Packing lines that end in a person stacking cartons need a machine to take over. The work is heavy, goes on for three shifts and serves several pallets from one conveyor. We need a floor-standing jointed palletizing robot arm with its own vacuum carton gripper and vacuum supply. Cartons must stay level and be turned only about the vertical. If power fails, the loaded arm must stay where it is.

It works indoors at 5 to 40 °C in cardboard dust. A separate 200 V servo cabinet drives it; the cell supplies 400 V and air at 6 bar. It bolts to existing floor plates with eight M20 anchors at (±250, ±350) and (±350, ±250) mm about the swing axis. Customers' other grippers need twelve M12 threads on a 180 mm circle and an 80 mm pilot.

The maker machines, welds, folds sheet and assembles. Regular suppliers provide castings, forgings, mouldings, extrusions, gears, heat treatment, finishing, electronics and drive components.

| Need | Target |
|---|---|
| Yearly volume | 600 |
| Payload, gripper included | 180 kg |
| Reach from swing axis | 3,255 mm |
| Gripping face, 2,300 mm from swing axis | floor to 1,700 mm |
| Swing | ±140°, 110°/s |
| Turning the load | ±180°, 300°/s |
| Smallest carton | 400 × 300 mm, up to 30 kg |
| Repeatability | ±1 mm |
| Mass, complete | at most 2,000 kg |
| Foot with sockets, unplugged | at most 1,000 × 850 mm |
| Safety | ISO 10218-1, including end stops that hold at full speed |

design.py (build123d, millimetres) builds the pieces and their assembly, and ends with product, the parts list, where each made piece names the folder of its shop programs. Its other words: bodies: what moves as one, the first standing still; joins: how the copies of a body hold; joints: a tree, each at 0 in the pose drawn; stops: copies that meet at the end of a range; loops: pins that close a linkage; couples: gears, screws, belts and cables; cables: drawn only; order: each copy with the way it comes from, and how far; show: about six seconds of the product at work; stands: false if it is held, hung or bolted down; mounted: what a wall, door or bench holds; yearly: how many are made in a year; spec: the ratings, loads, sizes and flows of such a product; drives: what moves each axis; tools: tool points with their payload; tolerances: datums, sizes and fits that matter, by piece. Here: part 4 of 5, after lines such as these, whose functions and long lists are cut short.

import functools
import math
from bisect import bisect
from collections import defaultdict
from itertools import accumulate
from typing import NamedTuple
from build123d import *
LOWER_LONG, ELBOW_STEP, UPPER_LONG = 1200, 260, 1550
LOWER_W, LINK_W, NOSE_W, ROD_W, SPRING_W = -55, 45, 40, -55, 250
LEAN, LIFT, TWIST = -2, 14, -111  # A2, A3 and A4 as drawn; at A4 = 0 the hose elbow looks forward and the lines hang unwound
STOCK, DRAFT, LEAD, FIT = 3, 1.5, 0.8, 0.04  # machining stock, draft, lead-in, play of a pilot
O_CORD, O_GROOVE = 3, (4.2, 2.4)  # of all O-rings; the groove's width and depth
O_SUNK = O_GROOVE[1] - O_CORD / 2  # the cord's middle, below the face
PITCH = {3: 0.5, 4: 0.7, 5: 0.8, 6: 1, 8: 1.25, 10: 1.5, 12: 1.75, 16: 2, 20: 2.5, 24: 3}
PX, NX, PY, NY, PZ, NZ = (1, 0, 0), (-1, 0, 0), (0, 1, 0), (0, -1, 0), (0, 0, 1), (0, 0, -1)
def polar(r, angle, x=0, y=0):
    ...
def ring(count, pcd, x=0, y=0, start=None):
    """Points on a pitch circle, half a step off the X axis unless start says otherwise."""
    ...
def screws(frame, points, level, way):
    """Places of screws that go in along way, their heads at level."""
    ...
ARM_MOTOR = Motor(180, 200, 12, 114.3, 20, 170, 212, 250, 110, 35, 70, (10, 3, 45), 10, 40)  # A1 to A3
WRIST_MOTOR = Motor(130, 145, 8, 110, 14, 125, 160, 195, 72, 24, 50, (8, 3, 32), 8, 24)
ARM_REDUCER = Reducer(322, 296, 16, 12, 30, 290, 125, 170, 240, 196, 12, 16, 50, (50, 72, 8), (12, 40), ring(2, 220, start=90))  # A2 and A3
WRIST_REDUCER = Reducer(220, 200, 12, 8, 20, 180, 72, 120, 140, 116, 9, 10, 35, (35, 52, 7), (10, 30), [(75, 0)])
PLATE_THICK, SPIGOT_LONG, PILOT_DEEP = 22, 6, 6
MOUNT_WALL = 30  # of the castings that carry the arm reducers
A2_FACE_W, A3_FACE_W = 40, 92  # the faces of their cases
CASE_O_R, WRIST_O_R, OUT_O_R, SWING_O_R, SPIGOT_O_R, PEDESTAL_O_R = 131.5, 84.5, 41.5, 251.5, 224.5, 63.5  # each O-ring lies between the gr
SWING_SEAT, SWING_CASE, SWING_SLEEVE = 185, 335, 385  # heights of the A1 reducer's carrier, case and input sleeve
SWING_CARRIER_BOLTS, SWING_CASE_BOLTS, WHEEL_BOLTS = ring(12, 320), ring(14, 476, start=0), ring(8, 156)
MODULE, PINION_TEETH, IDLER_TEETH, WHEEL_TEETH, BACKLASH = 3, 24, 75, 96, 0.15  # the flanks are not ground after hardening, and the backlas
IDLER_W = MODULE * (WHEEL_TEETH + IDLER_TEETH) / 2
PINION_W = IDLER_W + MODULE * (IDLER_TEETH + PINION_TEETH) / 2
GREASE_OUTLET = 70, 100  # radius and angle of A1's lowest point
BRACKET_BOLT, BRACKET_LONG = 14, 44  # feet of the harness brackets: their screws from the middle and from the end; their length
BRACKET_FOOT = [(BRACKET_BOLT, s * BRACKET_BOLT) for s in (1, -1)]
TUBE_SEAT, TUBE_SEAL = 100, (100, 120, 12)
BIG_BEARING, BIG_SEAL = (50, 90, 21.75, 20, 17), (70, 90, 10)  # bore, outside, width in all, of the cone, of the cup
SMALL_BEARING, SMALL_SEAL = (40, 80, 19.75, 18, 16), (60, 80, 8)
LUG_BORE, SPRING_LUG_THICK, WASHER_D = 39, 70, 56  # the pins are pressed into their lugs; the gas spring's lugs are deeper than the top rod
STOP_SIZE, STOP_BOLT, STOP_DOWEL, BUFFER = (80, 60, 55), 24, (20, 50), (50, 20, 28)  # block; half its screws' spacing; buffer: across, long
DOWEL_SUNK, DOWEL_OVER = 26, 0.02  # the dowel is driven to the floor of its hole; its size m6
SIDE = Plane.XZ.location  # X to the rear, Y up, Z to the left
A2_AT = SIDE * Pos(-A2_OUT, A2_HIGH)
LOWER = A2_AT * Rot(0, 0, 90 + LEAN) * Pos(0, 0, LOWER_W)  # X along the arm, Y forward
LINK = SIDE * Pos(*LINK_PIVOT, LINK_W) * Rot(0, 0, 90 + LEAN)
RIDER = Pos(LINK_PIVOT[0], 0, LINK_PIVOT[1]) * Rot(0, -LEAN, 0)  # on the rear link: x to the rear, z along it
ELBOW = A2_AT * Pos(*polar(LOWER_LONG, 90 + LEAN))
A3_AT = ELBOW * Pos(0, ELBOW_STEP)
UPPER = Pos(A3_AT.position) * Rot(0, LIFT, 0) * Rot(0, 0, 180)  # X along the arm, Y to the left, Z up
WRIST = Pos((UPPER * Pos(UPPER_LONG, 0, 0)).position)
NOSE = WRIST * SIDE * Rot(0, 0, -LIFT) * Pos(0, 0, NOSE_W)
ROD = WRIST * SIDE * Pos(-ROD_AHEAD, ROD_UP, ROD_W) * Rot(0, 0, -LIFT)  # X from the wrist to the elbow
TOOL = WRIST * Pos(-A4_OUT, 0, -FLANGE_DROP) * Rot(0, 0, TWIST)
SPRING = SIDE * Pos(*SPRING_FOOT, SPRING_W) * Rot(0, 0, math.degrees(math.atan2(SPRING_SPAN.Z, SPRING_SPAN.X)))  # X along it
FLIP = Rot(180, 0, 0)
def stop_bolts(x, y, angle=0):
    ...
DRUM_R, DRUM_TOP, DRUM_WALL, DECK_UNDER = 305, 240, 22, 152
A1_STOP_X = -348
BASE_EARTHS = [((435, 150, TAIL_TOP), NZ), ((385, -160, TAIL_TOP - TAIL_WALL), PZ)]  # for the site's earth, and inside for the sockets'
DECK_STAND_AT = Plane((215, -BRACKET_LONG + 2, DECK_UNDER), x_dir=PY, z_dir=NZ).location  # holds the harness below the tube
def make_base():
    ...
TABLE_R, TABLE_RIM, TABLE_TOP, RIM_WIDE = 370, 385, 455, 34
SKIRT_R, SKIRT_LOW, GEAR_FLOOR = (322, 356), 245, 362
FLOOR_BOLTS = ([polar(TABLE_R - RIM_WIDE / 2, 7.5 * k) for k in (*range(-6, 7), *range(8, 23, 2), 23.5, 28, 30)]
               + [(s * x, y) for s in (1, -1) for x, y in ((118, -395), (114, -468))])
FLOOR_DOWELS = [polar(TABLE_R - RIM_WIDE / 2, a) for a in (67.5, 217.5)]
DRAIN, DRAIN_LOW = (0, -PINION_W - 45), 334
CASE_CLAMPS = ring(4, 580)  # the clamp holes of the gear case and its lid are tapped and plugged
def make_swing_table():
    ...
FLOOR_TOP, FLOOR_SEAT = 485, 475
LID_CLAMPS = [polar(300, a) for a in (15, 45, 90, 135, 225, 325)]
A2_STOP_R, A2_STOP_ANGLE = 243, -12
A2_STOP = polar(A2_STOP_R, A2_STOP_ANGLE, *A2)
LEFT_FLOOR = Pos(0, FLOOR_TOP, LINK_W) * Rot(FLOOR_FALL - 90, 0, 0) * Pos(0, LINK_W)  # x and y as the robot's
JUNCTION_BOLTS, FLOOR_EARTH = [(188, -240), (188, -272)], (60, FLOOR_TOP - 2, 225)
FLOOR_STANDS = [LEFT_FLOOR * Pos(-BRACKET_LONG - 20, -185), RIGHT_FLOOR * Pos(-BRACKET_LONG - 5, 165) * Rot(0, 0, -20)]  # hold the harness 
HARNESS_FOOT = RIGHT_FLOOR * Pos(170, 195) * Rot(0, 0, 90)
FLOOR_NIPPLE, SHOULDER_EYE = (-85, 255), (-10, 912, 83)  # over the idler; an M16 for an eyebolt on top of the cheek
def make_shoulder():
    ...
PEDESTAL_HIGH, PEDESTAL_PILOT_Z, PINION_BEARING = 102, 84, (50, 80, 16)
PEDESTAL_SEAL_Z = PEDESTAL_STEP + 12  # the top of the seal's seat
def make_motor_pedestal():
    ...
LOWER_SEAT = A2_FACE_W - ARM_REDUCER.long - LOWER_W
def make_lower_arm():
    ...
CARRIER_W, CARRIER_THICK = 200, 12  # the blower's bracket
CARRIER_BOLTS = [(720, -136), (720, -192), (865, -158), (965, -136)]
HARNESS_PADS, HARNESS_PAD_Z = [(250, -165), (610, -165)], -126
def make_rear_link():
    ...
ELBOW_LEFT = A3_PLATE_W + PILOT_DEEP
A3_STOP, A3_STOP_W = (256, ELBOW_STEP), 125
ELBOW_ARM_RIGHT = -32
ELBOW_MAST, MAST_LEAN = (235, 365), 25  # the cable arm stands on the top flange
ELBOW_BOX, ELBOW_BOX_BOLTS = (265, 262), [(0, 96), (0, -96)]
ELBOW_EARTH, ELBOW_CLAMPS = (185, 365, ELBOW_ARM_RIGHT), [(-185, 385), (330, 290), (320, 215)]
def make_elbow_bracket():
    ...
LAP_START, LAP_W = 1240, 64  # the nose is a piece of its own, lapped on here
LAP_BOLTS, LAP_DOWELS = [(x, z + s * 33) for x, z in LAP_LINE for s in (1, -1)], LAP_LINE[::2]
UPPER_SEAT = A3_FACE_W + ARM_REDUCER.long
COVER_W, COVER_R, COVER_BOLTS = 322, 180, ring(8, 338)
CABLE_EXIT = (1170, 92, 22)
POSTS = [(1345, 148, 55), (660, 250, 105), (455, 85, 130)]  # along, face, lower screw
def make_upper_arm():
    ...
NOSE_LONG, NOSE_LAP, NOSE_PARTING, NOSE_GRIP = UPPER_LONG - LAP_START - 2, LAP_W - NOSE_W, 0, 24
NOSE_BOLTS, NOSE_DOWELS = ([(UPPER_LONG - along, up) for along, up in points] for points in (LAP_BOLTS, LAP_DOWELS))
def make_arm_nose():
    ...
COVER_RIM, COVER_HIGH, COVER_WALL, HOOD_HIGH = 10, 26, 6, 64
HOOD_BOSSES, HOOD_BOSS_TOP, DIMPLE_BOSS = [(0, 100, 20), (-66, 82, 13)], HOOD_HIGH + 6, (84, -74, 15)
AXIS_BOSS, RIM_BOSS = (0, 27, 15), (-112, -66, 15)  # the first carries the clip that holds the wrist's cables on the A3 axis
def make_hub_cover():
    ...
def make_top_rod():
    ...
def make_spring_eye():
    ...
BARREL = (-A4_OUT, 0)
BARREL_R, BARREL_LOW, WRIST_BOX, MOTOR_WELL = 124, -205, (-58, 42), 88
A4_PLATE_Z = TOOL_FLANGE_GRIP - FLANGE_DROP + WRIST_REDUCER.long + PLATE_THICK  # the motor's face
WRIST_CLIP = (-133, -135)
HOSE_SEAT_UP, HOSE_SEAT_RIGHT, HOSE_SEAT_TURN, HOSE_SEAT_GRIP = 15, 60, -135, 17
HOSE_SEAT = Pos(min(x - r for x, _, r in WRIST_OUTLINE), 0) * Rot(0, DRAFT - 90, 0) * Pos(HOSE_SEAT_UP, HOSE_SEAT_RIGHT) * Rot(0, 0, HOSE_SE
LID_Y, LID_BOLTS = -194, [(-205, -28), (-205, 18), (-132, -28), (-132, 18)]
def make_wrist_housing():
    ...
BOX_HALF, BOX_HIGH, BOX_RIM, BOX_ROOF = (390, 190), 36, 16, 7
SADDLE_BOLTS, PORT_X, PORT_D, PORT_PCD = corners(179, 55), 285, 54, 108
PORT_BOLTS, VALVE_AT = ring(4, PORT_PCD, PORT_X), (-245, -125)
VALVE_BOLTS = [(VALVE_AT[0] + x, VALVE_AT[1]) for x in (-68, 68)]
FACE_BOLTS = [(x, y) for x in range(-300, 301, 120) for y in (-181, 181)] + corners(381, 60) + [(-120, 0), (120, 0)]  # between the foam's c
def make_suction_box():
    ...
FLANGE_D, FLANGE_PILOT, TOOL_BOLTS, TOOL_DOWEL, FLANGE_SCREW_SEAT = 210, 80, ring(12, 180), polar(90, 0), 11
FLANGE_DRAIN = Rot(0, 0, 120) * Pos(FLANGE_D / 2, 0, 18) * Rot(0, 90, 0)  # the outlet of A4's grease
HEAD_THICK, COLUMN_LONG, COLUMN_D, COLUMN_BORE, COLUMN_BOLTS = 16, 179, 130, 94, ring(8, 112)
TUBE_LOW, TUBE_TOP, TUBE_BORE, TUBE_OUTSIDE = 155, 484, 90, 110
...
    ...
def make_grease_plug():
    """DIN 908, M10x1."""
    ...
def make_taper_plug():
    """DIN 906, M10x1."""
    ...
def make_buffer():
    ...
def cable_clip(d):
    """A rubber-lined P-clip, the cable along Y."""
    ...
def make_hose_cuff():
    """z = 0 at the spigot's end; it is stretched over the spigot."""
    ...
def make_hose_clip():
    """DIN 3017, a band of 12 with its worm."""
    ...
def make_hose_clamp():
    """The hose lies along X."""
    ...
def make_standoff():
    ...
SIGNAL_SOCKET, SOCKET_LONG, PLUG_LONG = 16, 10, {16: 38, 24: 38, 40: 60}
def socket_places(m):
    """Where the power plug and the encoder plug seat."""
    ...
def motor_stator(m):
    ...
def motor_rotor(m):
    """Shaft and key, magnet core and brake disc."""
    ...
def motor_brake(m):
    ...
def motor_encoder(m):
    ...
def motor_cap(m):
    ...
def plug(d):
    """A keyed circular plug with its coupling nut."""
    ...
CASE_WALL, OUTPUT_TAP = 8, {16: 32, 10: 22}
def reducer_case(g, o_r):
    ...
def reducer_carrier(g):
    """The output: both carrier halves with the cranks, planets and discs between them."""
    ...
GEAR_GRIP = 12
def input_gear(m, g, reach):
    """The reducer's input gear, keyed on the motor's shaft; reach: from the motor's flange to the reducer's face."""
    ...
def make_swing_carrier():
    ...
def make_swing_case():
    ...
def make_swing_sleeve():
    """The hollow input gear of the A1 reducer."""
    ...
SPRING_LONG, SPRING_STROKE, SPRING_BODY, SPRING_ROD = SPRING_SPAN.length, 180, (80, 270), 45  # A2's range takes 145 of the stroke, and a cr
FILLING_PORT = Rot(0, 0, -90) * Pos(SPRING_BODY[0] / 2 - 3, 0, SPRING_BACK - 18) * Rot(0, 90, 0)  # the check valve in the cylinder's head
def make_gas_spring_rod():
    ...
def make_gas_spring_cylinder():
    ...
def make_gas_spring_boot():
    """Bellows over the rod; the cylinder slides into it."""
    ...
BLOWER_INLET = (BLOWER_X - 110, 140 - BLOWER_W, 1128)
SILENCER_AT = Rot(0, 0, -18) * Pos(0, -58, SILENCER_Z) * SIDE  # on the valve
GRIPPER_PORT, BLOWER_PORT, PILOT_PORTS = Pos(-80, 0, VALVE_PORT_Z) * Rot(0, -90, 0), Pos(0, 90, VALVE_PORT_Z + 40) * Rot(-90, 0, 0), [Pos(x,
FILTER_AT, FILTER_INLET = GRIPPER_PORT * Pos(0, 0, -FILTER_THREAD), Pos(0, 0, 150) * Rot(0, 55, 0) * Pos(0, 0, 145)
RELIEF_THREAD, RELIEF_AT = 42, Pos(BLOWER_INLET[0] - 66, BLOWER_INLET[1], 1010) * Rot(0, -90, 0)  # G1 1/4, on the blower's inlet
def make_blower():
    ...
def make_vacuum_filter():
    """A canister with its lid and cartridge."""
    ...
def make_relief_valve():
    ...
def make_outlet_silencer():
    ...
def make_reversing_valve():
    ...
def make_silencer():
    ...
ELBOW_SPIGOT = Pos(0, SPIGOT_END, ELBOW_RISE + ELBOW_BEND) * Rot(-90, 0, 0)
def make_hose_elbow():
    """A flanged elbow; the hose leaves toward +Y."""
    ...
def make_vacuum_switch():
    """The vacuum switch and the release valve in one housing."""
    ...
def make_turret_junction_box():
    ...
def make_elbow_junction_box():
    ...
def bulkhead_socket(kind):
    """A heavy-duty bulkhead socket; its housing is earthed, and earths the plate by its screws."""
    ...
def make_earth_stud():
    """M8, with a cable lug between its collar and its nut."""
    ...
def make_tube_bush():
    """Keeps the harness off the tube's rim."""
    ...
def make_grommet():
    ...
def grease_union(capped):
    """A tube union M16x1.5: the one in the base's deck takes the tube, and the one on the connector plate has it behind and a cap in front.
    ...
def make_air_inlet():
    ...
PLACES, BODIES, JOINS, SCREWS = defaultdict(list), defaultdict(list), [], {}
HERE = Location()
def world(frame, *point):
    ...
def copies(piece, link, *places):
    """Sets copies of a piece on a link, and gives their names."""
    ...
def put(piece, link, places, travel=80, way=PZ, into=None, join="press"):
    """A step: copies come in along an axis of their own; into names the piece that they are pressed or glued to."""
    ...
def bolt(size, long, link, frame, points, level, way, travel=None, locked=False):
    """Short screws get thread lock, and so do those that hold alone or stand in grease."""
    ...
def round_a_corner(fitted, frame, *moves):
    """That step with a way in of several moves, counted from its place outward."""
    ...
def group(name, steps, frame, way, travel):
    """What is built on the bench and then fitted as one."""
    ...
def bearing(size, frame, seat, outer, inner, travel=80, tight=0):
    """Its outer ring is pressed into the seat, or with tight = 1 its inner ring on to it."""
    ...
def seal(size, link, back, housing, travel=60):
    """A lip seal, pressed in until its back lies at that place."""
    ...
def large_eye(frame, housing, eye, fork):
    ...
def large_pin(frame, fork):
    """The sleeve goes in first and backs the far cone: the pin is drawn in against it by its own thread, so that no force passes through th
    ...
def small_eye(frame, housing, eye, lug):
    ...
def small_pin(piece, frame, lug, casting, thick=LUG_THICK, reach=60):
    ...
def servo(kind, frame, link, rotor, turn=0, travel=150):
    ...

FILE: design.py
def plugs(motor, frame, link):
    return [put(piece, link, frame * place, 30) for piece, place in zip(("Power plug" if motor is ARM_MOTOR else "Wrist power plug", "Encoder plug"), socket_places(motor))]


def o_ring_in(r, link, face, travel=20):
    """An O-ring in the groove of a face that looks along Z."""
    return put(f"O-ring {2 * r - O_CORD:.0f}", link, face * Pos(0, 0, -O_SUNK), travel)


def reducer(kind, axis, frame, link, arm, turn, sockets):
    """Case, carrier and input gear, with their O-rings and the output's dowel; turn: of the arm, sockets: of the motor."""
    g, case_o_r = (ARM_REDUCER, CASE_O_R) if kind == "Arm" else (WRIST_REDUCER, WRIST_O_R)
    output = frame * Rot(0, 0, turn)
    parts = copies(f"{kind} reducer case", link, frame) + copies(f"{kind} reducer carrier", arm, output) + copies(f"{axis} input gear", f"{axis} rotor", frame * Rot(0, 0, sockets))
    return [{"put": parts}, o_ring_in(case_o_r, link, frame * FLIP), o_ring_in(OUT_O_R, arm, frame * Pos(0, 0, g.long)),
            put("Dowel {}x{}".format(*g.dowel), arm, output * Pos(g.out_pcd / 2, 0, g.long - g.dowel[1] / 2), 40, into=f"{kind} reducer carrier")]


def plate_seal(kind, g, plate, link):
    return seal(g.seal, link, plate * Pos(0, 0, 4 - PLATE_THICK) * FLIP, f"{kind} motor plate")


def bracket(piece, link, frame, clips, foot=BRACKET_FOOT, travel=40):
    """A harness bracket gets its clips on the bench."""
    return [*group(f"{piece.lower()} {len(PLACES[piece]) + 1}", [{"put": copies(piece, link, frame)}, *[s for held in clips for s in clip(link, held)]], frame, PZ, travel), bolt(6, 16, link, frame, foot, 4, NZ, travel, True)]


def clip(link, held, long=8):
    d, frame = held
    return [put(f"Cable clip {d}", link, frame, 20), bolt(6, long, link, frame, [(0, 0)], 3, NZ, 20)]


def hose_end(link, spigot, fitting):
    return [put("Hose cuff", link, spigot, 50, into=fitting), put("Hose clip", link, spigot, 50, into="Hose cuff", join="clamp")]


def earth_at(frame, at, way):
    return frame * Plane(Vector(at) + Vector(way) * 2, z_dir=-Vector(way)).location


def grease_ports(g, plate, link):
    return [put(piece, link, screws(plate, [port], -PLATE_THICK, PZ), 30) for piece, port in zip(("Grease nipple", "Grease plug"), g.ports)]


def stop(frame, link, casting):
    return [put("Stop dowel", link, frame * Pos(0, 0, -DOWEL_SUNK), 60, into=casting), put("Stop block", link, frame), bolt(16, 65, link, frame, stop_bolts(0, 0), STOP_SCREW_SEAT, NZ),
            *[put("Buffer", link, screws(frame, [(0, BUFFER[2])], s * STOP_SIZE[1] / 2, (0, -s, 0)), 20) for s in (1, -1)]]


IDLER_AT, PINION_AT, PINION_TURN = Pos(0, -IDLER_W), Pos(0, -PINION_W), 90 + 180 / PINION_TEETH
PEDESTAL_AT, A1_MOTOR = PINION_AT * Pos(0, 0, FLOOR_SEAT), PINION_AT * Pos(0, 0, SWING_MOTOR_Z)
A2_REDUCER, A3_REDUCER, A4_REDUCER = A2_AT * Pos(0, 0, A2_FACE_W) * FLIP, A3_AT * Pos(0, 0, A3_FACE_W), WRIST * Pos(*BARREL, A4_PLATE_Z - PLATE_THICK) * FLIP
A2_PLATE = A2_REDUCER * Pos(0, 0, -MOUNT_WALL)
A2_MOTOR, A3_MOTOR, A4_MOTOR = (plate * Rot(0, 0, turn) * Pos(0, 0, -PLATE_THICK) * FLIP for plate, turn in ((A2_PLATE, 0), (A3_REDUCER, 90), (A4_REDUCER, 90)))
KNEE, LINK_TOP = LOWER * Pos(LOWER_LONG, 0), LINK * Pos(LOWER_LONG, 0)
WRIST_PIN = WRIST * SIDE * Pos(0, 0, NOSE_W)
ROD_REAR = ROD * Pos(UPPER_LONG, 0) * FLIP
SPRING_AXIS, SPRING_END = SPRING * Rot(0, 90, 0), SPRING * Pos(SPRING_LONG, 0) * Rot(0, 0, 180)
COVER_AT = A3_AT * Rot(0, 0, -LIFT) * Pos(0, 0, COVER_W)
CLAMP_RING_AT = A3_AT * Rot(0, 0, -LIFT) * Pos(0, 0, UPPER_SEAT + MOUNT_WALL)
DECK_UNION_AT = Pos(*polar(*GREASE_OUTLET), DECK_UNDER + STOCK) * FLIP
LID_AT = WRIST * Pos(0, LID_Y) * SIDE
GASKET_SET = 1.6  # the connector plate and the face plate squeeze their gaskets to this
PLATE_AT = PANEL_AT * Pos(0, 0, GASKET_SET)
BOARD_AT = PLATE_AT * Pos(BOARD_X, 0, -STANDOFF) * FLIP * Rot(0, 0, -90)
TURRET_BOX_AT, ELBOW_BOX_AT = SIDE * LEFT_FLOOR, ELBOW * Pos(*ELBOW_BOX, ELBOW_ARM_RIGHT) * FLIP
GUARD_AT = LINK * Plane((GUARD_MIDDLE, HARNESS_PADS[0][1], HARNESS_PAD_Z), x_dir=NY, z_dir=NZ).location * Pos(-BRACKET_BOLT, 0)
CABLE_ARM_AT = ELBOW * Pos(*ELBOW_MAST, ELBOW_LEFT - 4) * Rot(0, 0, 90 + MAST_LEAN) * Pos(-BRACKET_BOLT, 0)
STANDS_AT, BRACKET_AT, HOSE_BRACKET_AT = [SIDE * stand for stand in FLOOR_STANDS], SIDE * HARNESS_FOOT, COVER_AT * Pos(0, 0, COVER_RIM)
BRACKET_CLAMP_AT = HOSE_BRACKET_AT * Pos(*BRACKET_CLAMP, HOSE_BRACKET.thick) * Rot(0, 0, 128)
EARTHS_AT = [*[earth_at(HERE, *earth) for earth in BASE_EARTHS], earth_at(SIDE, FLOOR_EARTH, NY), earth_at(ELBOW, ELBOW_EARTH, PZ)]
VALVE_AXIS = RIDER * Pos(VALVE_X, -VALVE_W)
STAY_AT = RIDER * Plane((VALVE_X, -CARRIER_W - CARRIER_THICK, STAY_Z[0]), x_dir=PZ, z_dir=NY).location
MAST_AT = RIDER * Pos(0, -MAST_W - CARRIER_THICK) * SIDE
MAST_CLAMP_AT = MAST_AT * Pos(MAST_X, MAST_CLAMP_Z, HOSE_MAST.thick) * Rot(0, 0, 90)
POSTS_AT = [UPPER * Plane((along, face, low - POST_FOOT), x_dir=PZ, z_dir=PY).location for along, face, low in POSTS[:2]]
REAR_POST_AT = UPPER * Pos(0, RAIL_RIGHT) * SIDE
HALF_TURN = Rot(0, 0, 180)
# P-clips: size and place
DECK_CLIPS = [(38, DECK_STAND_AT * CLIP_STAND.on(1, *STAND_CLIPS[0]) * HALF_TURN), (48, DECK_STAND_AT * CLIP_STAND.on(1, *STAND_CLIPS[1], False) * HALF_TURN)]
FLOOR_CLIPS = [(d, stand * CLIP_STAND.on(1, *STAND_CLIPS[0], False) * HALF_TURN) for d, stand in zip((38, 48), STANDS_AT)]
RISER_CLIP = (48, BRACKET_AT * HARNESS_BRACKET.on(1, *HARNESS_CLIP, False) * Rot(0, 0, -90))
LINK_CLIPS = [(48, GUARD_AT * HARNESS_GUARD.on(1, *at, False) * Rot(0, 0, 180 + slant)) for at, slant in zip(GUARD_CLIPS, (0, 24))]
BLOWER_CLIP, MAST_CLIP = (26, CARRIER_AT * CARRIER.on(0, *CARRIER_CLIP, False)), (20, CABLE_ARM_AT * CABLE_ARM.on(1, *ARM_CLIP))
HOOD_CLIP, OVAL_CLIP = (20, COVER_AT * Pos(*AXIS_BOSS[:2], HOOD_BOSS_TOP) * Rot(0, 0, 90)), (20, HOSE_BRACKET_AT * Pos(*BRACKET_CLIP) * FLIP * Rot(0, 0, -50))
FRONT_CLIP, TRAY_CLIP = (20, POSTS_AT[0] * FRONT_POST.on(1, *POST_CLIP) * HALF_TURN), (20, WRIST * Pos(*WRIST_CLIP, WRIST_BOX[1]) * Rot(0, 0, 90))
WRIST_CLAMP_AT = WRIST * HOSE_SEAT
GROMMET_AT = UPPER * Pos(*CABLE_EXIT[:2], 138.5)
COLUMN_AT = TOOL * Pos(0, 0, -HEAD_THICK - COLUMN_LONG) * Rot(0, 0, 90)
SADDLE_AT = COLUMN_AT * Pos(0, 0, -SADDLE_HIGH - SADDLE.thick)
BOX_AT = SADDLE_AT * Pos(0, 0, -BOX_HIGH)
FACE_AT = BOX_AT * Pos(0, 0, -GASKET_SET - FACE_PLATE.thick)
HOSE_ELBOW_AT, SWITCH_AT = BOX_AT * Pos(PORT_X, 0, BOX_HIGH), BOX_AT * Pos(*VALVE_AT, BOX_HIGH)
SPIGOTS = {"Blower": RIDER * Pos(BLOWER_INLET), "Reversing valve": VALVE_AXIS * BLOWER_PORT, "Vacuum filter": VALVE_AXIS * FILTER_AT * FILTER_INLET, "Hose elbow": HOSE_ELBOW_AT * ELBOW_SPIGOT}
GEAR_SCREW_SEAT = {axis: motor.shaft_long - reach + GEAR_GRIP for axis, motor, reach in (("A2", ARM_MOTOR, PLATE_THICK + MOUNT_WALL), ("A3", ARM_MOTOR, PLATE_THICK), ("A4", WRIST_MOTOR, PLATE_THICK))}
CASE_BOLTS, OUTPUT_BOLTS = ring(ARM_REDUCER.count, ARM_REDUCER.pcd), ring(ARM_REDUCER.out_count, ARM_REDUCER.out_pcd)

ORDER = [
    # A1: base, reducer and gear case
    {"put": copies("Base", "base", HERE)},
    put("Cable tube", "base", HERE, 100, into="Base"),
    *stop(Pos(A1_STOP_X, 0, SWING_SEAT), "base", "Base"),
    put("Grease union", "base", DECK_UNION_AT, 30),
    put("Tube bush", "base", Pos(0, 0, TUBE_LOW) * FLIP, 30, into="Cable tube"),
    *bracket("Clip stand", "base", DECK_STAND_AT, DECK_CLIPS, travel=180),
    *[put("Earth stud", "base", at, 30) for at in EARTHS_AT[:2]],
    *group("A1 reducer", [{"put": copies("A1 reducer carrier", "base", HERE) + copies("A1 reducer case", "turret", HERE) + copies("A1 reducer input", "A1 wheel", HERE)},
                          o_ring_in(WRIST_O_R, "base", Pos(0, 0, SWING_SEAT) * FLIP)], HERE, PZ, 320),
    bolt(16, 60, "base", HERE, SWING_CARRIER_BOLTS, DECK_UNDER + STOCK, PZ, 70),
    *[o_ring_in(r, "turret", Pos(0, 0, SWING_CASE), 170) for r in (SPIGOT_O_R, SWING_O_R)],
    put("Swing table", "turret", HERE, 320),
    bolt(16, 55, "turret", HERE, SWING_CASE_BOLTS, GEAR_FLOOR - 2, NZ, 160, True),
    put("Grease plug", "turret", screws(HERE, [DRAIN], DRAIN_LOW, PZ), 30),
    put("Taper plug", "turret", screws(HERE, CASE_CLAMPS, GEAR_FLOOR, NZ), 110),
    put("Idler stud", "turret", IDLER_AT, 130, into="Swing table"),
    put("Swing wheel", "A1 wheel", HERE, 120),
    bolt(8, 35, "A1 wheel", HERE, WHEEL_BOLTS, WHEEL_HUB, NZ, 130),
    *group("idler", [{"put": copies("Idler gear", "A1 idler", IDLER_AT * Rot(0, 0, -90))},
                     bearing(6208, IDLER_AT * Pos(0, 0, IDLER_TOP - IDLER_BEARING[2]), "Idler gear", "A1 idler", "turret", 40),
                     bearing(6208, IDLER_AT * Pos(0, 0, IDLER_LOW + IDLER_BEARING[2]) * FLIP, "Idler gear", "A1 idler", "turret", 40)], HERE, PZ, 120),
    put("Circlip", "turret", IDLER_AT * Pos(0, 0, IDLER_TOP + 0.05), 70, into="Idler stud", join="snap"),
    put("Dowel 12x40", "turret", [Pos(x, y, TABLE_TOP - 19) for x, y in FLOOR_DOWELS], 60, into="Swing table"),
    put("Lid cord", "turret", Pos(0, 0, TABLE_TOP - O_SUNK), 50),
    *group("shoulder", [{"put": copies("Shoulder", "turret", SIDE)}, put("Seal 100x120", "turret", Pos(0, 0, TABLE_TOP), 40, NZ, into="Shoulder")], HERE, PZ, 80),
    bolt(12, 40, "turret", HERE, FLOOR_BOLTS, FLOOR_SEAT, NZ),
    put("Taper plug", "turret", screws(HERE, LID_CLAMPS, FLOOR_TOP - 6, NZ), 30),
    put("Grease nipple", "turret", Pos(FLOOR_NIPPLE[0], -FLOOR_NIPPLE[1], FLOOR_TOP - 6), 30),
    o_ring_in(PEDESTAL_O_R, "turret", PEDESTAL_AT),
    *group("A1 drive", [{"put": copies("Motor pedestal", "turret", PEDESTAL_AT)},
                        put("Seal 50x72", "turret", PEDESTAL_AT * Pos(0, 0, PEDESTAL_SEAL_Z - ARM_REDUCER.seal[2]), 50, NZ, into="Motor pedestal"),
                        *group("pinion", [{"put": copies("Swing pinion", "A1 rotor", PINION_AT * Rot(0, 0, PINION_TURN))},
                                          bearing(6010, PINION_AT * Pos(0, 0, PINION_FOOT), "Swing pinion", "turret", "A1 rotor", 120, 1)], HERE, NZ, 120),
                        servo("Arm", A1_MOTOR, "turret", "A1 rotor", PINION_TURN, 90),
                        bolt(10, 60, "A1 rotor", PINION_AT, [(0, 0)], PINION_SCREW_SEAT, PZ, 160, True)], HERE, PZ, 140),
    bolt(12, 140, "turret", A1_MOTOR, ring(4, ARM_MOTOR.pcd), ARM_MOTOR.flange, NZ, 380, True),
    put("Turret junction box", "turret", TURRET_BOX_AT, 200),
    bolt(6, 16, "turret", TURRET_BOX_AT, JUNCTION_BOLTS, 6, NZ),
    put("Earth stud", "turret", EARTHS_AT[2], 30),
    put("Tube bush", "base", Pos(0, 0, TUBE_TOP), 30, into="Cable tube"),
    *[s for stand, held in zip(STANDS_AT, FLOOR_CLIPS) for s in bracket("Clip stand", "turret", stand, [held])],
    # A2 and the lower arm
    *group("A2 reducer", reducer("Arm", "A2", A2_REDUCER, "turret", "lower arm", -90 - LEAN, 0), A2_REDUCER, PZ, 350),

    *group("A2 plate", [{"put": copies("Shoulder motor plate", "turret", A2_PLATE)}, o_ring_in(CASE_O_R, "turret", A2_PLATE, 30)], A2_PLATE, NZ, 100),
    bolt(12, 75, "turret", A2_PLATE, CASE_BOLTS, -PLATE_THICK, PZ, 140),
    plate_seal("Shoulder", ARM_REDUCER, A2_PLATE, "turret"),
    *grease_ports(ARM_REDUCER, A2_PLATE, "turret"),
    servo("Arm", A2_MOTOR, "turret", "A2 rotor"),
    bolt(12, 40, "turret", A2_MOTOR, ring(4, ARM_MOTOR.pcd), ARM_MOTOR.flange, NZ, 280, True),
    bolt(10, 35, "A2 rotor", A2_REDUCER, [(0, 0)], GEAR_SCREW_SEAT["A2"], NZ, 150, True),
    *plugs(ARM_MOTOR, A2_MOTOR, "turret"),
    *stop(SIDE * Pos(*A2_STOP, A2_FACE_W) * Rot(0, 0, A2_STOP_ANGLE) * FLIP, "turret", "Shoulder"),
    *large_eye(LINK, "Shoulder", "turret", "rear link"),
    put("Lower arm", "lower arm", LOWER, 500, NZ),
    bolt(16, 60, "lower arm", LOWER, OUTPUT_BOLTS, LOWER_SEAT - MOUNT_WALL, PZ),
    # the rear link, the elbow and the gas spring
    put("Rear link", "rear link", LINK, 250, PX),
    *large_pin(LINK, "rear link"),
    *group("elbow", [{"put": copies("Elbow bracket", "elbow", ELBOW)}, *large_eye(KNEE, "Elbow bracket", "elbow", "lower arm"), *large_eye(LINK_TOP, "Elbow bracket", "elbow", "rear link")], HERE, PZ, 450),
    *large_pin(KNEE, "lower arm"),
    *large_pin(LINK_TOP, "rear link"),
    *group("gas spring", [{"put": copies("Gas spring rod", "spring rod", SPRING_AXIS) + copies("Gas spring cylinder", "spring cylinder", SPRING_AXIS)},
                          put("Gas spring boot", "spring rod", SPRING_AXIS, 300, NZ, into="Gas spring rod", join="clamp"),
                          put("Spring eye", "spring rod", SPRING, 60, NX), *small_eye(SPRING, "Spring eye", "spring rod", "turret"),
                          put("Spring eye", "spring cylinder", SPRING_END, 60, NX), *small_eye(SPRING_END, "Spring eye", "spring cylinder", "rear link")], SPRING, PZ, 400),
    *small_pin("Spring pin", SPRING, "turret", "Shoulder", SPRING_LUG_THICK, 230),
    *small_pin("Spring pin", SPRING_END, "rear link", "Rear link", SPRING_LUG_THICK, 260),
    put("Gas spring valve cap", "spring cylinder", SPRING_AXIS * FILLING_PORT, 30),  # the spring goes in empty; it is charged now, with the arm upright, and vented before a pin is drawn
    # A3 and the upper arm
    put("Arm motor plate", "elbow", A3_REDUCER),
    *group("A3 reducer", reducer("Arm", "A3", A3_REDUCER, "elbow", "upper arm", -LIFT, 90), A3_REDUCER, PZ, 150),
    bolt(12, 75, "elbow", A3_REDUCER, CASE_BOLTS, -PLATE_THICK - MOUNT_WALL, PZ, 260),
    plate_seal("Arm", ARM_REDUCER, A3_REDUCER, "elbow"),
    *grease_ports(ARM_REDUCER, A3_REDUCER, "elbow"),
    servo("Arm", A3_MOTOR, "elbow", "A3 rotor", travel=300),
    bolt(12, 40, "elbow", A3_MOTOR, ring(4, ARM_MOTOR.pcd), ARM_MOTOR.flange, NZ, 280, True),
    bolt(10, 35, "A3 rotor", A3_REDUCER, [(0, 0)], GEAR_SCREW_SEAT["A3"], NZ, 120, True),
    *stop(ELBOW * Pos(*A3_STOP, A3_STOP_W), "elbow", "Elbow bracket"),
    *bracket("Cable arm", "elbow", CABLE_ARM_AT, [MAST_CLIP]),
    *group("upper arm", [{"put": copies("Upper arm", "upper arm", UPPER)},
                         put("Dowel 12x40", "upper arm", screws(UPPER, LAP_DOWELS, LAP_W + 21, PY), 50, into="Upper arm"),
                         put("Arm nose", "upper arm", NOSE, 200, NZ),
                         bolt(16, 55, "upper arm", NOSE, NOSE_BOLTS, NOSE_LAP - NOSE_GRIP, PZ, 150, True),
                         *large_eye(WRIST_PIN, "Arm nose", "upper arm", "wrist")], UPPER, PY, 300),
    put("Clamp ring", "upper arm", CLAMP_RING_AT, 100),
    bolt(16, 70, "upper arm", CLAMP_RING_AT, OUTPUT_BOLTS, CLAMP_RING.thick, NZ, 160),
    put("Hub cover", "upper arm", COVER_AT, 40),
    bolt(6, 20, "upper arm", COVER_AT, [at for at in COVER_BOLTS if at not in HOSE_BRACKET_BOLTS], COVER_RIM, NZ),
    *group("hose bracket", [{"put": copies("Hose bracket", "upper arm", HOSE_BRACKET_AT)}, *clip("upper arm", OVAL_CLIP), put("Hose clamp", "upper arm", BRACKET_CLAMP_AT, 30),
                            bolt(8, 16, "upper arm", BRACKET_CLAMP_AT, [(0, 0)], -HOSE_BRACKET.thick, PZ)], COVER_AT, PZ, 80),
    bolt(6, 25, "upper arm", HOSE_BRACKET_AT, HOSE_BRACKET_BOLTS, HOSE_BRACKET.thick, NZ),
    # A4, the wrist and the top rod
    *group("wrist", [{"put": copies("Wrist housing", "wrist", WRIST)},
                     put("Hose clamp", "wrist", WRIST_CLAMP_AT, 30),
                     bolt(8, 30, "wrist", WRIST_CLAMP_AT, [(0, 0)], -HOSE_SEAT_GRIP, PZ, locked=True),
                     put("Wrist motor plate", "wrist", A4_REDUCER, 120),
                     *group("A4 reducer", reducer("Wrist", "A4", A4_REDUCER, "wrist", "flange", -TWIST, 90), A4_REDUCER, PZ, 120),
                     bolt(8, 60, "wrist", A4_REDUCER, ring(WRIST_REDUCER.count, WRIST_REDUCER.pcd), WRIST_REDUCER.flange, NZ, 130),
                     plate_seal("Wrist", WRIST_REDUCER, A4_REDUCER, "wrist"),
                     *grease_ports(WRIST_REDUCER, A4_REDUCER, "wrist"),
                     servo("Wrist", A4_MOTOR, "wrist", "A4 rotor", travel=420),
                     bolt(8, 30, "wrist", A4_MOTOR, ring(4, WRIST_MOTOR.pcd), WRIST_MOTOR.flange, NZ, 400, True),
                     bolt(8, 35, "A4 rotor", A4_REDUCER, [(0, 0)], GEAR_SCREW_SEAT["A4"], NZ, 90, True),
                     put("Tool flange", "flange", TOOL, 40, NZ),
                     put("Taper plug", "flange", TOOL * FLANGE_DRAIN * Pos(0, 0, -1), 30),
                     bolt(10, 35, "flange", TOOL, ring(WRIST_REDUCER.out_count, WRIST_REDUCER.out_pcd), FLANGE_SCREW_SEAT, PZ)], HERE, NX, 250),
    *large_pin(WRIST_PIN, "wrist"),
    put("Wrist cover", "wrist", LID_AT, 30),
    bolt(5, 12, "wrist", LID_AT, LID_BOLTS, WRIST_COVER.thick, NZ),
    *group("top rod", [{"put": copies("Top rod", "top rod", ROD)}, *small_eye(ROD, "Top rod", "top rod", "wrist"), *small_eye(ROD_REAR, "Top rod", "top rod", "elbow")], ROD, PY, 250),
    *small_pin("Small pin", ROD, "wrist", "Wrist housing"),
    *small_pin("Small pin", ROD_REAR, "elbow", "Elbow bracket"),
    # harness
    put("Elbow junction box", "elbow", ELBOW_BOX_AT),
    bolt(6, 16, "elbow", ELBOW_BOX_AT, ELBOW_BOX_BOLTS, 6, NZ),
    *plugs(ARM_MOTOR, A1_MOTOR, "turret"), *plugs(ARM_MOTOR, A3_MOTOR, "elbow"), *plugs(WRIST_MOTOR, A4_MOTOR, "wrist"),
    put("Earth stud", "elbow", EARTHS_AT[3], 30),
    *bracket("Harness bracket", "turret", BRACKET_AT, [RISER_CLIP]),
    *bracket("Harness guard", "rear link", GUARD_AT, LINK_CLIPS, GUARD_FOOT),
    *clip("upper arm", HOOD_CLIP, 12), *clip("wrist", TRAY_CLIP, 12),
    put("Grommet", "upper arm", GROMMET_AT, 40, into="Upper arm"),
    put("Connector gasket", "base", PANEL_AT, 20),
    *group("connector plate", [{"put": copies("Connector plate", "base", PLATE_AT)},
                               *[put(kind, "base", [PLATE_AT * Pos(*at, PANEL.thick) for at in places], 40) for kind, places in SOCKETS.items()],
                               bolt(4, 10, "base", PLATE_AT, SOCKET_BOLTS, PANEL.thick + 4, NZ),
                               put("Air inlet", "base", screws(PLATE_AT, AIR_INLETS, PANEL.thick, NZ), 50),
                               put("Grease outlet", "base", screws(PLATE_AT, [PANEL_GREASE], PANEL.thick, NZ), 50),
                               put("Standoff", "base", screws(PLATE_AT, BOARD_BOLTS, 0, PZ), 30),
                               put("Battery board", "base", BOARD_AT, 30),
                               bolt(3, 6, "base", BOARD_AT, BOARD_HOLES, BOARD_THICK, NZ)], PLATE_AT, PZ, 70),
    bolt(6, 16, "base", PLATE_AT, PANEL_SCREWS, PANEL.thick, NZ),
    # blower, hose rail and gripper
    *group("blower carrier", [{"put": copies("Blower carrier", "rear link", CARRIER_AT)}, *clip("rear link", BLOWER_CLIP, 12)], CARRIER_AT, PZ, 400),
    bolt(16, 40, "rear link", LINK, CARRIER_BOLTS, CARRIER_W + CARRIER_THICK - LINK_W, NZ),
    *group("blower", [{"put": copies("Blower", "rear link", RIDER)}, put("Relief valve", "rear link", RIDER * RELIEF_AT, 40)], RIDER, NY, 400),
    bolt(12, 30, "rear link", RIDER, BLOWER_BOLTS, -CARRIER_W, NY),
    put("Outlet silencer", "rear link", VALVE_AXIS, 300),
    put("Valve stay", "rear link", STAY_AT, 150, PX),
    bolt(8, 20, "rear link", STAY_AT, STAY_BOLTS, -CARRIER_THICK, PZ),
    put("Reversing valve", "rear link", VALVE_AXIS, 60),
    put("Silencer", "rear link", VALVE_AXIS * SILENCER_AT, 60),
    put("Vacuum filter", "rear link", VALVE_AXIS * FILTER_AT, 60),
    put("Hose mast", "rear link", MAST_AT, 200),
    bolt(8, 16, "rear link", MAST_AT, [(MAST_X, z) for z in MAST_BOLTS], HOSE_MAST.thick, NZ),
    put("Hose clamp", "rear link", MAST_CLAMP_AT),
    bolt(8, 16, "rear link", MAST_CLAMP_AT, [(0, 0)], -HOSE_MAST.thick, PZ),
    *[s for piece, frame in zip(("Front post", "Middle post"), POSTS_AT) for s in (put(piece, "upper arm", frame, 200), bolt(8, 25, "upper arm", frame, POST_BOLTS, POST_THICK, NZ, locked=True))],
    *clip("upper arm", FRONT_CLIP, 12),
    put("Rear post", "upper arm", REAR_POST_AT, 40),
    bolt(8, 25, "upper arm", REAR_POST_AT, REAR_POST_BOLTS, POST_THICK, NZ, locked=True),
    put("Hose rail", "upper arm", UPPER, 60),
    bolt(8, 30, "upper arm", REAR_POST_AT, [(x, RAIL_Z) for x in GUSSET_BOLTS], POST_THICK, NZ, locked=True),
    bolt(8, 30, "upper arm", UPPER, [(x, RAIL_Z) for x, *_ in POSTS[:2]], RAIL_LEFT + POST_THICK, NY, locked=True),
    put("Hose clamp", "upper arm", [UPPER * Pos(x, RAIL_W, RAIL_TOP) for x in HOSE_CLAMPS], 40),
    bolt(8, 35, "upper arm", UPPER, [(x, RAIL_W) for x in HOSE_CLAMPS], RAIL_LOW, PZ, 50),
    put("Dowel 10x30", "flange", TOOL * Pos(*TOOL_DOWEL, -15), 40, NZ, into="Tool flange"),
    *group("gripper column", [{"put": copies("Gripper flange", "flange", TOOL)}, put("Gripper column", "flange", COLUMN_AT, 30, NZ), bolt(8, 25, "flange", TOOL, COLUMN_BOLTS, -8.5, NZ)], TOOL, NZ, 60),
    *[round_a_corner(bolt(12, 35, "flange", COLUMN_AT, [(x, y) for x, y in TOOL_BOLTS if y * side > 0], COLUMN_LONG, PZ), COLUMN_AT, (0, 0, -50), (0, 200 * side, 0)) for side in (1, -1)],
    put("Gripper saddle", "flange", SADDLE_AT, 40, NZ),
    bolt(10, 25, "flange", COLUMN_AT, FOOT_BOLTS, -SADDLE.thick, PZ, 160),
    *group("suction plate", [{"put": copies("Suction box", "flange", BOX_AT)},
                             put("Face gasket", "flange", BOX_AT * Pos(0, 0, -FACE_GASKET.thick), 30, NZ),
                             put("Face plate", "flange", FACE_AT, 30, NZ),
                             put("Countersunk screw", "flange", screws(FACE_AT, FACE_BOLTS, 0, PZ), 30),
                             put("Suction foam", "flange", FACE_AT * Pos(0, 0, -FOAM.thick), 30, NZ, into="Face plate", join="glue"),
                             put("Suction foam", "flange", FACE_AT * Pos(0, 0, -2 * FOAM.thick), 30, NZ, into="Suction foam", join="glue"),
                             put("Hose elbow", "flange", HOSE_ELBOW_AT, 40), bolt(6, 20, "flange", HOSE_ELBOW_AT, ring(4, PORT_PCD), 12, NZ, 170),
                             put("Vacuum switch", "flange", SWITCH_AT, 40), bolt(6, 16, "flange", BOX_AT, VALVE_BOLTS, BOX_HIGH + 6, NZ, 170)], TOOL, NZ, 200),
    bolt(10, 25, "flange", SADDLE_AT, SADDLE_BOLTS, SADDLE.thick, NZ, 170),
    *[s for fitting, spigot in SPIGOTS.items() for s in hose_end("flange" if fitting == "Hose elbow" else "rear link", spigot, fitting)]]

if __name__ == "__main__":
    assembly = Compound(children=[
        PLACES["Base"][0] * make_base(),  # Base-1
        PLACES["Cable tube"][0] * make_cable_tube(),  # Cable tube-1
        *[place * piece for piece in [make_stop_block()] for place in PLACES["Stop block"]],  # Stop block
        *[place * piece for piece in [make_clip_stand()] for place in PLACES["Clip stand"]],  # Clip stand
        PLACES["Swing table"][0] * make_swing_table(),  # Swing table-1
        PLACES["Idler stud"][0] * make_idler_stud(),  # Idler stud-1
        PLACES["Swing wheel"][0] * make_swing_wheel(),  # Swing wheel-1
        PLACES["Idler gear"][0] * make_idler_gear(),  # Idler gear-1
        PLACES["Shoulder"][0] * make_shoulder(),  # Shoulder-1
        PLACES["Motor pedestal"][0] * make_motor_pedestal(),  # Motor pedestal-1
        PLACES["Swing pinion"][0] * make_swing_pinion(),  # Swing pinion-1
        PLACES["Shoulder motor plate"][0] * make_shoulder_motor_plate(),  # Shoulder motor plate-1
        *[place * piece for piece in [make_large_cone_spacer()] for place in PLACES["Large cone spacer"]],  # Large cone spacer
        PLACES["Lower arm"][0] * make_lower_arm(),  # Lower arm-1
        PLACES["Rear link"][0] * make_rear_link(),  # Rear link-1
        *[place * piece for piece in [make_large_pin()] for place in PLACES["Large pin"]],  # Large pin
        *[place * piece for piece in [make_pin_sleeve()] for place in PLACES["Pin sleeve"]],  # Pin sleeve
        PLACES["Elbow bracket"][0] * make_elbow_bracket(),  # Elbow bracket-1
        *[place * piece for piece in [make_spring_eye()] for place in PLACES["Spring eye"]],  # Spring eye
        *[place * piece for piece in [make_small_cone_spacer()] for place in PLACES["Small cone spacer"]],  # Small cone spacer
        *[place * piece for piece in [make_pin_spacer()] for place in PLACES["Pin spacer"]],  # Pin spacer
        *[place * piece for piece in [make_small_pin()] for place in PLACES["Small pin"]],  # Small pin
        *[place * piece for piece in [make_spring_pin()] for place in PLACES["Spring pin"]],  # Spring pin
        *[place * piece for piece in [make_pin_washer()] for place in PLACES["Pin washer"]],  # Pin washer
        PLACES["Arm motor plate"][0] * make_arm_motor_plate(),  # Arm motor plate-1
        PLACES["Cable arm"][0] * make_cable_arm(),  # Cable arm-1
        PLACES["Upper arm"][0] * make_upper_arm(),  # Upper arm-1
        PLACES["Arm nose"][0] * make_arm_nose(),  # Arm nose-1
        PLACES["Clamp ring"][0] * make_clamp_ring(),  # Clamp ring-1
        PLACES["Hub cover"][0] * make_hub_cover(),  # Hub cover-1
        PLACES["Hose bracket"][0] * make_hose_bracket(),  # Hose bracket-1
        PLACES["Wrist housing"][0] * make_wrist_housing(),  # Wrist housing-1
        PLACES["Wrist motor plate"][0] * make_wrist_motor_plate(),  # Wrist motor plate-1
        PLACES["Tool flange"][0] * make_tool_flange(),  # Tool flange-1
        PLACES["Wrist cover"][0] * make_wrist_cover(),  # Wrist cover-1
        PLACES["Top rod"][0] * make_top_rod(),  # Top rod-1
        PLACES["Harness bracket"][0] * make_harness_bracket(),  # Harness bracket-1
        PLACES["Harness guard"][0] * make_harness_guard(),  # Harness guard-1
        PLACES["Connector gasket"][0] * make_connector_gasket(),  # Connector gasket-1
        PLACES["Connector plate"][0] * make_connector_plate(),  # Connector plate-1
        PLACES["Battery board"][0] * make_battery_board(),  # Battery board-1
        PLACES["Blower carrier"][0] * make_blower_carrier(),  # Blower carrier-1
        PLACES["Valve stay"][0] * make_valve_stay(),  # Valve stay-1
        PLACES["Hose mast"][0] * make_hose_mast(),  # Hose mast-1
        PLACES["Front post"][0] * make_front_post(),  # Front post-1
        PLACES["Middle post"][0] * make_middle_post(),  # Middle post-1
        PLACES["Rear post"][0] * make_rear_post(),  # Rear post-1
        PLACES["Hose rail"][0] * make_hose_rail(),  # Hose rail-1
        PLACES["Gripper flange"][0] * make_gripper_flange(),  # Gripper flange-1
        PLACES["Gripper column"][0] * make_gripper_column(),  # Gripper column-1
        PLACES["Gripper saddle"][0] * make_gripper_saddle(),  # Gripper saddle-1
        PLACES["Suction box"][0] * make_suction_box(),  # Suction box-1
        PLACES["Face gasket"][0] * make_face_gasket(),  # Face gasket-1
        PLACES["Face plate"][0] * make_face_plate(),  # Face plate-1
        *[place * piece for piece in [make_suction_foam()] for place in PLACES["Suction foam"]],  # Suction foam
        *[place * piece for piece in [dowel(STOP_DOWEL[0] + DOWEL_OVER, STOP_DOWEL[1])] for place in PLACES["Stop dowel"]],  # Stop dowel
        *[place * piece for piece in [make_buffer()] for place in PLACES["Buffer"]],  # Buffer
        PLACES["Grease union"][0] * grease_union(False),  # Grease union-1
        *[place * piece for piece in [make_tube_bush()] for place in PLACES["Tube bush"]],  # Tube bush
        *[place * piece for piece in [cable_clip(38)] for place in PLACES["Cable clip 38"]],  # Cable clip 38
        *[place * piece for piece in [cable_clip(48)] for place in PLACES["Cable clip 48"]],  # Cable clip 48
        *[place * piece for piece in [make_earth_stud()] for place in PLACES["Earth stud"]],  # Earth stud
        PLACES["A1 reducer carrier"][0] * make_swing_carrier(),  # A1 reducer carrier-1
        PLACES["A1 reducer case"][0] * make_swing_case(),  # A1 reducer case-1
        PLACES["A1 reducer input"][0] * make_swing_sleeve(),  # A1 reducer input-1
        *[place * piece for piece in [o_ring(WRIST_O_R)] for place in PLACES["O-ring 166"]],  # O-ring 166
        PLACES["O-ring 446"][0] * o_ring(SPIGOT_O_R),  # O-ring 446-1
        PLACES["O-ring 500"][0] * o_ring(SWING_O_R),  # O-ring 500-1
        *[place * piece for piece in [make_grease_plug()] for place in PLACES["Grease plug"]],  # Grease plug
        *[place * piece for piece in [make_taper_plug()] for place in PLACES["Taper plug"]],  # Taper plug
        *[place * piece for piece in [ball_ring(IDLER_BEARING, False)] for place in PLACES["Bearing 6208 outer ring"]],  # Bearing 6208 outer ring
        *[place * piece for piece in [ball_ring(IDLER_BEARING, True)] for place in PLACES["Bearing 6208 inner ring"]],  # Bearing 6208 inner ring
        PLACES["Circlip"][0] * make_circlip(),  # Circlip-1
        *[place * piece for piece in [dowel(12, 40)] for place in PLACES["Dowel 12x40"]],  # Dowel 12x40
        PLACES["Lid cord"][0] * make_lid_cord(),  # Lid cord-1
        PLACES["Seal 100x120"][0] * lip_seal(TUBE_SEAL),  # Seal 100x120-1
        *[place * piece for piece in [make_grease_nipple()] for place in PLACES["Grease nipple"]],  # Grease nipple
        PLACES["O-ring 124"][0] * o_ring(PEDESTAL_O_R),  # O-ring 124-1
        *[place * piece for piece in [lip_seal(ARM_REDUCER.seal)] for place in PLACES["Seal 50x72"]],  # Seal 50x72
        PLACES["Bearing 6010 outer ring"][0] * ball_ring(PINION_BEARING, False),  # Bearing 6010 outer ring-1
        PLACES["Bearing 6010 inner ring"][0] * ball_ring(PINION_BEARING, True),  # Bearing 6010 inner ring-1
        *[place * piece for piece in [motor_stator(ARM_MOTOR)] for place in PLACES["Arm motor stator"]],  # Arm motor stator
        *[place * piece for piece in [motor_brake(ARM_MOTOR)] for place in PLACES["Arm motor brake"]],  # Arm motor brake
        *[place * piece for piece in [motor_encoder(ARM_MOTOR)] for place in PLACES["Arm motor encoder"]],  # Arm motor encoder
        *[place * piece for piece in [motor_cap(ARM_MOTOR)] for place in PLACES["Arm motor cap"]],  # Arm motor cap
        *[place * piece for piece in [motor_rotor(ARM_MOTOR)] for place in PLACES["Arm motor rotor"]],  # Arm motor rotor
        PLACES["Turret junction box"][0] * make_turret_junction_box(),  # Turret junction box-1
        *[place * piece for piece in [reducer_case(ARM_REDUCER, CASE_O_R)] for place in PLACES["Arm reducer case"]],  # Arm reducer case
        *[place * piece for piece in [reducer_carrier(ARM_REDUCER)] for place in PLACES["Arm reducer carrier"]],  # Arm reducer carrier
        PLACES["A2 input gear"][0] * input_gear(ARM_MOTOR, ARM_REDUCER, PLATE_THICK + MOUNT_WALL),  # A2 input gear-1
        *[place * piece for piece in [o_ring(CASE_O_R)] for place in PLACES["O-ring 260"]],  # O-ring 260
        *[place * piece for piece in [o_ring(OUT_O_R)] for place in PLACES["O-ring 80"]],  # O-ring 80
        *[place * piece for piece in [bearing_cup(BIG_BEARING)] for place in PLACES["Bearing 30210 outer ring"]],  # Bearing 30210 outer ring
        *[place * piece for piece in [bearing_cone(BIG_BEARING)] for place in PLACES["Bearing 30210 inner ring"]],  # Bearing 30210 inner ring
        *[place * piece for piece in [lip_seal(BIG_SEAL)] for place in PLACES["Seal 70x90"]],  # Seal 70x90
        PLACES["Gas spring rod"][0] * make_gas_spring_rod(),  # Gas spring rod-1
        PLACES["Gas spring cylinder"][0] * make_gas_spring_cylinder(),  # Gas spring cylinder-1

        PLACES["Gas spring valve cap"][0] * make_grease_plug(),  # Gas spring valve cap-1
        PLACES["Gas spring boot"][0] * make_gas_spring_boot(),  # Gas spring boot-1
        *[place * piece for piece in [bearing_cup(SMALL_BEARING)] for place in PLACES["Bearing 30208 outer ring"]],  # Bearing 30208 outer ring
        *[place * piece for piece in [bearing_cone(SMALL_BEARING)] for place in PLACES["Bearing 30208 inner ring"]],  # Bearing 30208 inner ring
        *[place * piece for piece in [lip_seal(SMALL_SEAL)] for place in PLACES["Seal 60x80"]],  # Seal 60x80
        PLACES["A3 input gear"][0] * input_gear(ARM_MOTOR, ARM_REDUCER, PLATE_THICK),  # A3 input gear-1
        *[place * piece for piece in [cable_clip(20)] for place in PLACES["Cable clip 20"]],  # Cable clip 20
        *[place * piece for piece in [make_hose_clamp()] for place in PLACES["Hose clamp"]],  # Hose clamp
        PLACES["Wrist reducer case"][0] * reducer_case(WRIST_REDUCER, WRIST_O_R),  # Wrist reducer case-1
        PLACES["Wrist reducer carrier"][0] * reducer_carrier(WRIST_REDUCER),  # Wrist reducer carrier-1
        PLACES["A4 input gear"][0] * input_gear(WRIST_MOTOR, WRIST_REDUCER, PLATE_THICK),  # A4 input gear-1
        *[place * piece for piece in [dowel(10, 30)] for place in PLACES["Dowel 10x30"]],  # Dowel 10x30
        PLACES["Seal 35x52"][0] * lip_seal(WRIST_REDUCER.seal),  # Seal 35x52-1
        PLACES["Wrist motor stator"][0] * motor_stator(WRIST_MOTOR),  # Wrist motor stator-1
        PLACES["Wrist motor brake"][0] * motor_brake(WRIST_MOTOR),  # Wrist motor brake-1
        PLACES["Wrist motor encoder"][0] * motor_encoder(WRIST_MOTOR),  # Wrist motor encoder-1
        PLACES["Wrist motor cap"][0] * motor_cap(WRIST_MOTOR),  # Wrist motor cap-1
        PLACES["Wrist motor rotor"][0] * motor_rotor(WRIST_MOTOR),  # Wrist motor rotor-1
        PLACES["Elbow junction box"][0] * make_elbow_junction_box(),  # Elbow junction box-1
        *[place * piece for piece in [plug(ARM_MOTOR.power)] for place in PLACES["Power plug"]],  # Power plug
        *[place * piece for piece in [plug(SIGNAL_SOCKET)] for place in PLACES["Encoder plug"]],  # Encoder plug
        PLACES["Wrist power plug"][0] * plug(WRIST_MOTOR.power),  # Wrist power plug-1
        PLACES["Grommet"][0] * make_grommet(),  # Grommet-1
        *[place * piece for piece in [bulkhead_socket("Power socket")] for place in PLACES["Power socket"]],  # Power socket
        *[place * piece for piece in [bulkhead_socket("Base socket")] for place in PLACES["Base socket"]],  # Base socket
        *[place * piece for piece in [make_air_inlet()] for place in PLACES["Air inlet"]],  # Air inlet
        PLACES["Grease outlet"][0] * grease_union(True),  # Grease outlet-1
        *[place * piece for piece in [make_standoff()] for place in PLACES["Standoff"]],  # Standoff
        PLACES["Cable clip 26"][0] * cable_clip(26),  # Cable clip 26-1
        PLACES["Blower"][0] * make_blower(),  # Blower-1
        PLACES["Relief valve"][0] * make_relief_valve(),  # Relief valve-1
        PLACES["Outlet silencer"][0] * make_outlet_silencer(),  # Outlet silencer-1
        PLACES["Reversing valve"][0] * make_reversing_valve(),  # Reversing valve-1
        PLACES["Silencer"][0] * make_silencer(),  # Silencer-1
        PLACES["Vacuum filter"][0] * make_vacuum_filter(),  # Vacuum filter-1
        *[place * piece for piece in [make_countersunk_screw()] for place in PLACES["Countersunk screw"]],  # Countersunk screw
        PLACES["Hose elbow"][0] * make_hose_elbow(),  # Hose elbow-1
        *[place * piece for piece in [make_hose_cuff()] for place in PLACES["Hose cuff"]],  # Hose cuff
        *[place * piece for piece in [make_hose_clip()] for place in PLACES["Hose clip"]],  # Hose clip
        PLACES["Vacuum switch"][0] * make_vacuum_switch(),  # Vacuum switch-1
        *[place * piece for piece in [cap_screw(3, 6)] for place in PLACES["Screw M3x6"]],  # Screw M3x6
        *[place * piece for piece in [cap_screw(4, 10)] for place in PLACES["Screw M4x10 with thread lock"]],  # Screw M4x10 with thread lock
        *[place * piece for piece in [cap_screw(5, 12)] for place in PLACES["Screw M5x12 with thread lock"]],  # Screw M5x12 with thread lock
        *[place * piece for piece in [cap_screw(6, 8)] for place in PLACES["Screw M6x8 with thread lock"]],  # Screw M6x8 with thread lock
        *[place * piece for piece in [cap_screw(6, 12)] for place in PLACES["Screw M6x12 with thread lock"]],  # Screw M6x12 with thread lock
        *[place * piece for piece in [cap_screw(6, 16)] for place in PLACES["Screw M6x16"]],  # Screw M6x16
        *[place * piece for piece in [cap_screw(6, 16)] for place in PLACES["Screw M6x16 with thread lock"]],  # Screw M6x16 with thread lock
        *[place * piece for piece in [cap_screw(6, 20)] for place in PLACES["Screw M6x20"]],  # Screw M6x20
        *[place * piece for piece in [cap_screw(6, 25)] for place in PLACES["Screw M6x25"]],  # Screw M6x25
        *[place * piece for piece in [cap_screw(8, 16)] for place in PLACES["Screw M8x16 with thread lock"]],  # Screw M8x16 with thread lock
        *[place * piece for piece in [cap_screw(8, 20)] for place in PLACES["Screw M8x20 with thread lock"]],  # Screw M8x20 with thread lock
        *[place * piece for piece in [cap_screw(8, 25)] for place in PLACES["Screw M8x25"]],  # Screw M8x25
        *[place * piece for piece in [cap_screw(8, 25)] for place in PLACES["Screw M8x25 with thread lock"]],  # Screw M8x25 with thread lock
        *[place * piece for piece in [cap_screw(8, 30)] for place in PLACES["Screw M8x30 with thread lock"]],  # Screw M8x30 with thread lock
        *[place * piece for piece in [cap_screw(8, 35)] for place in PLACES["Screw M8x35"]],  # Screw M8x35
        PLACES["Screw M8x35 with thread lock"][0] * cap_screw(8, 35),  # Screw M8x35 with thread lock-1
        *[place * piece for piece in [cap_screw(8, 60)] for place in PLACES["Screw M8x60"]],  # Screw M8x60
        *[place * piece for piece in [cap_screw(10, 25)] for place in PLACES["Screw M10x25 with thread lock"]],  # Screw M10x25 with thread lock
        *[place * piece for piece in [cap_screw(10, 35)] for place in PLACES["Screw M10x35"]],  # Screw M10x35
        *[place * piece for piece in [cap_screw(10, 35)] for place in PLACES["Screw M10x35 with thread lock"]],  # Screw M10x35 with thread lock
        PLACES["Screw M10x60 with thread lock"][0] * cap_screw(10, 60),  # Screw M10x60 with thread lock-1
        *[place * piece for piece in [cap_screw(12, 30)] for place in PLACES["Screw M12x30 with thread lock"]],  # Screw M12x30 with thread lock
        *[place * piece for piece in [cap_screw(12, 35)] for place in PLACES["Screw M12x35"]],  # Screw M12x35
        *[place * piece for piece in [cap_screw(12, 40)] for place in PLACES["Screw M12x40"]],  # Screw M12x40
        *[place * piece for piece in [cap_screw(12, 40)] for place in PLACES["Screw M12x40 with thread lock"]],  # Screw M12x40 with thread lock
        *[place * piece for piece in [cap_screw(12, 75)] for place in PLACES["Screw M12x75"]],  # Screw M12x75
        *[place * piece for piece in [cap_screw(12, 140)] for place in PLACES["Screw M12x140 with thread lock"]],  # Screw M12x140 with thread lock
        *[place * piece for piece in [cap_screw(16, 40)] for place in PLACES["Screw M16x40 with thread lock"]],  # Screw M16x40 with thread lock
        *[place * piece for piece in [cap_screw(16, 45)] for place in PLACES["Screw M16x45 with thread lock"]],  # Screw M16x45 with thread lock
        *[place * piece for piece in [cap_screw(16, 55)] for place in PLACES["Screw M16x55 with thread lock"]],  # Screw M16x55 with thread lock
        *[place * piece for piece in [cap_screw(16, 60)] for place in PLACES["Screw M16x60"]],  # Screw M16x60
        *[place * piece for piece in [cap_screw(16, 65)] for place in PLACES["Screw M16x65"]],  # Screw M16x65
        *[place * piece for piece in [cap_screw(16, 70)] for place in PLACES["Screw M16x70"]],  # Screw M16x70
    ])


# ---------------------------------------------------------------- pieces
IVORY, BLACK, STEEL, ZINC, ALUMINIUM = "#dfe3cc paint", "#1d1d1f paint", "steel", "zinc steel", "aluminium"
IRON, CAST_ALUMINIUM, SHEET, PIN_STEEL, GEAR_STEEL = "ductile iron", "aluminium A356", "mild steel S235", "alloy steel 42CrMo4", "case-hardening steel 16MnCr5"
MADE = {
    **dict.fromkeys(("Base", "Swing table", "Shoulder", "Lower arm", "Rear link", "Elbow bracket", "Arm nose", "Top rod", "Spring eye"), (IRON, IVORY)),
    **dict.fromkeys(("Upper arm", "Hub cover", "Wrist housing"), (CAST_ALUMINIUM, IVORY)),
    "Motor pedestal": (IRON, BLACK), "Suction box": (CAST_ALUMINIUM, ALUMINIUM),
    **dict.fromkeys(("Large pin", "Pin sleeve", "Small pin", "Spring pin"), (PIN_STEEL, IVORY)),
    **dict.fromkeys(("Pin spacer", "Idler stud"), (PIN_STEEL, STEEL)), "Pin washer": (PIN_STEEL, "blackened steel"),
    **dict.fromkeys(("Arm motor plate", "Shoulder motor plate", "Wrist motor plate", "Stop block"), ("steel C45", "blackened steel")),
    **dict.fromkeys(("Swing wheel", "Idler gear", "Swing pinion"), (GEAR_STEEL, STEEL)),
    **dict.fromkeys(("Cable tube", "Large cone spacer", "Small cone spacer"), ("steel C45", STEEL)), "Clamp ring": ("structural steel S355", ZINC),
    **dict.fromkeys(("Harness bracket", "Harness guard", "Clip stand", "Hose bracket", "Cable arm", "Front post", "Middle post", "Rear post", "Hose mast", "Connector plate"), (SHEET, IVORY)),
    **dict.fromkeys(("Blower carrier", "Valve stay", "Wrist cover", "Gripper saddle"), (SHEET, ZINC)),
    "Hose rail": ("aluminium 6061-T6", IVORY), "Tool flange": ("steel C45", ZINC),
    "Gripper flange": ("aluminium 6061-T6", ALUMINIUM), "Gripper column": (CAST_ALUMINIUM, ALUMINIUM),
    "Face plate": ("aluminium 5052-H32", ALUMINIUM), "Suction foam": ("foam", "#1b1c22 foam"), **dict.fromkeys(("Connector gasket", "Face gasket"), ("rubber NBR", "black rubber")), "Battery board": ("FR4", "green")}


def thread(male, d, start, end, pitch=None, frame=HERE):
    return {"male": male, "d": d, "pitch": pitch or PITCH[d], "from": world(frame, *start), "to": world(frame, *end)}


def taps(points, d, start, end):
    return [thread(False, d, (x, y, start), (x, y, end)) for x, y in points]


def unit(name, finish, grams, *threads, material=STEEL):
    return {"bought": name, "material": material, "finish": finish, "grams": grams, **({"threads": list(threads)} if threads else {})}


def motor_parts(kind, m, name, grams):
    power, signal = socket_places(m)
    return {f"{kind} motor stator": unit(name, BLACK, grams[0], thread(True, m.power, (0, 0, 0), (0, 0, SOCKET_LONG), 1.5 if m.power > 30 else 1, power)),
            f"{kind} motor rotor": unit(name, STEEL, grams[1], *taps([(0, 0)], m.end_screw, -m.shaft_long, 28 - m.shaft_long)),
            f"{kind} motor brake": unit(name, BLACK, grams[2]), f"{kind} motor encoder": unit(name, "black plastic", 250),
            f"{kind} motor cap": unit(name, "#3b3850 paint", grams[3], thread(True, SIGNAL_SOCKET, (0, 0, 0), (0, 0, SOCKET_LONG), 1, signal), material=ALUMINIUM)}


def output_taps(g):
    return taps(ring(g.out_count, g.out_pcd), g.out_screw, g.long, g.long - OUTPUT_TAP[g.out_screw])
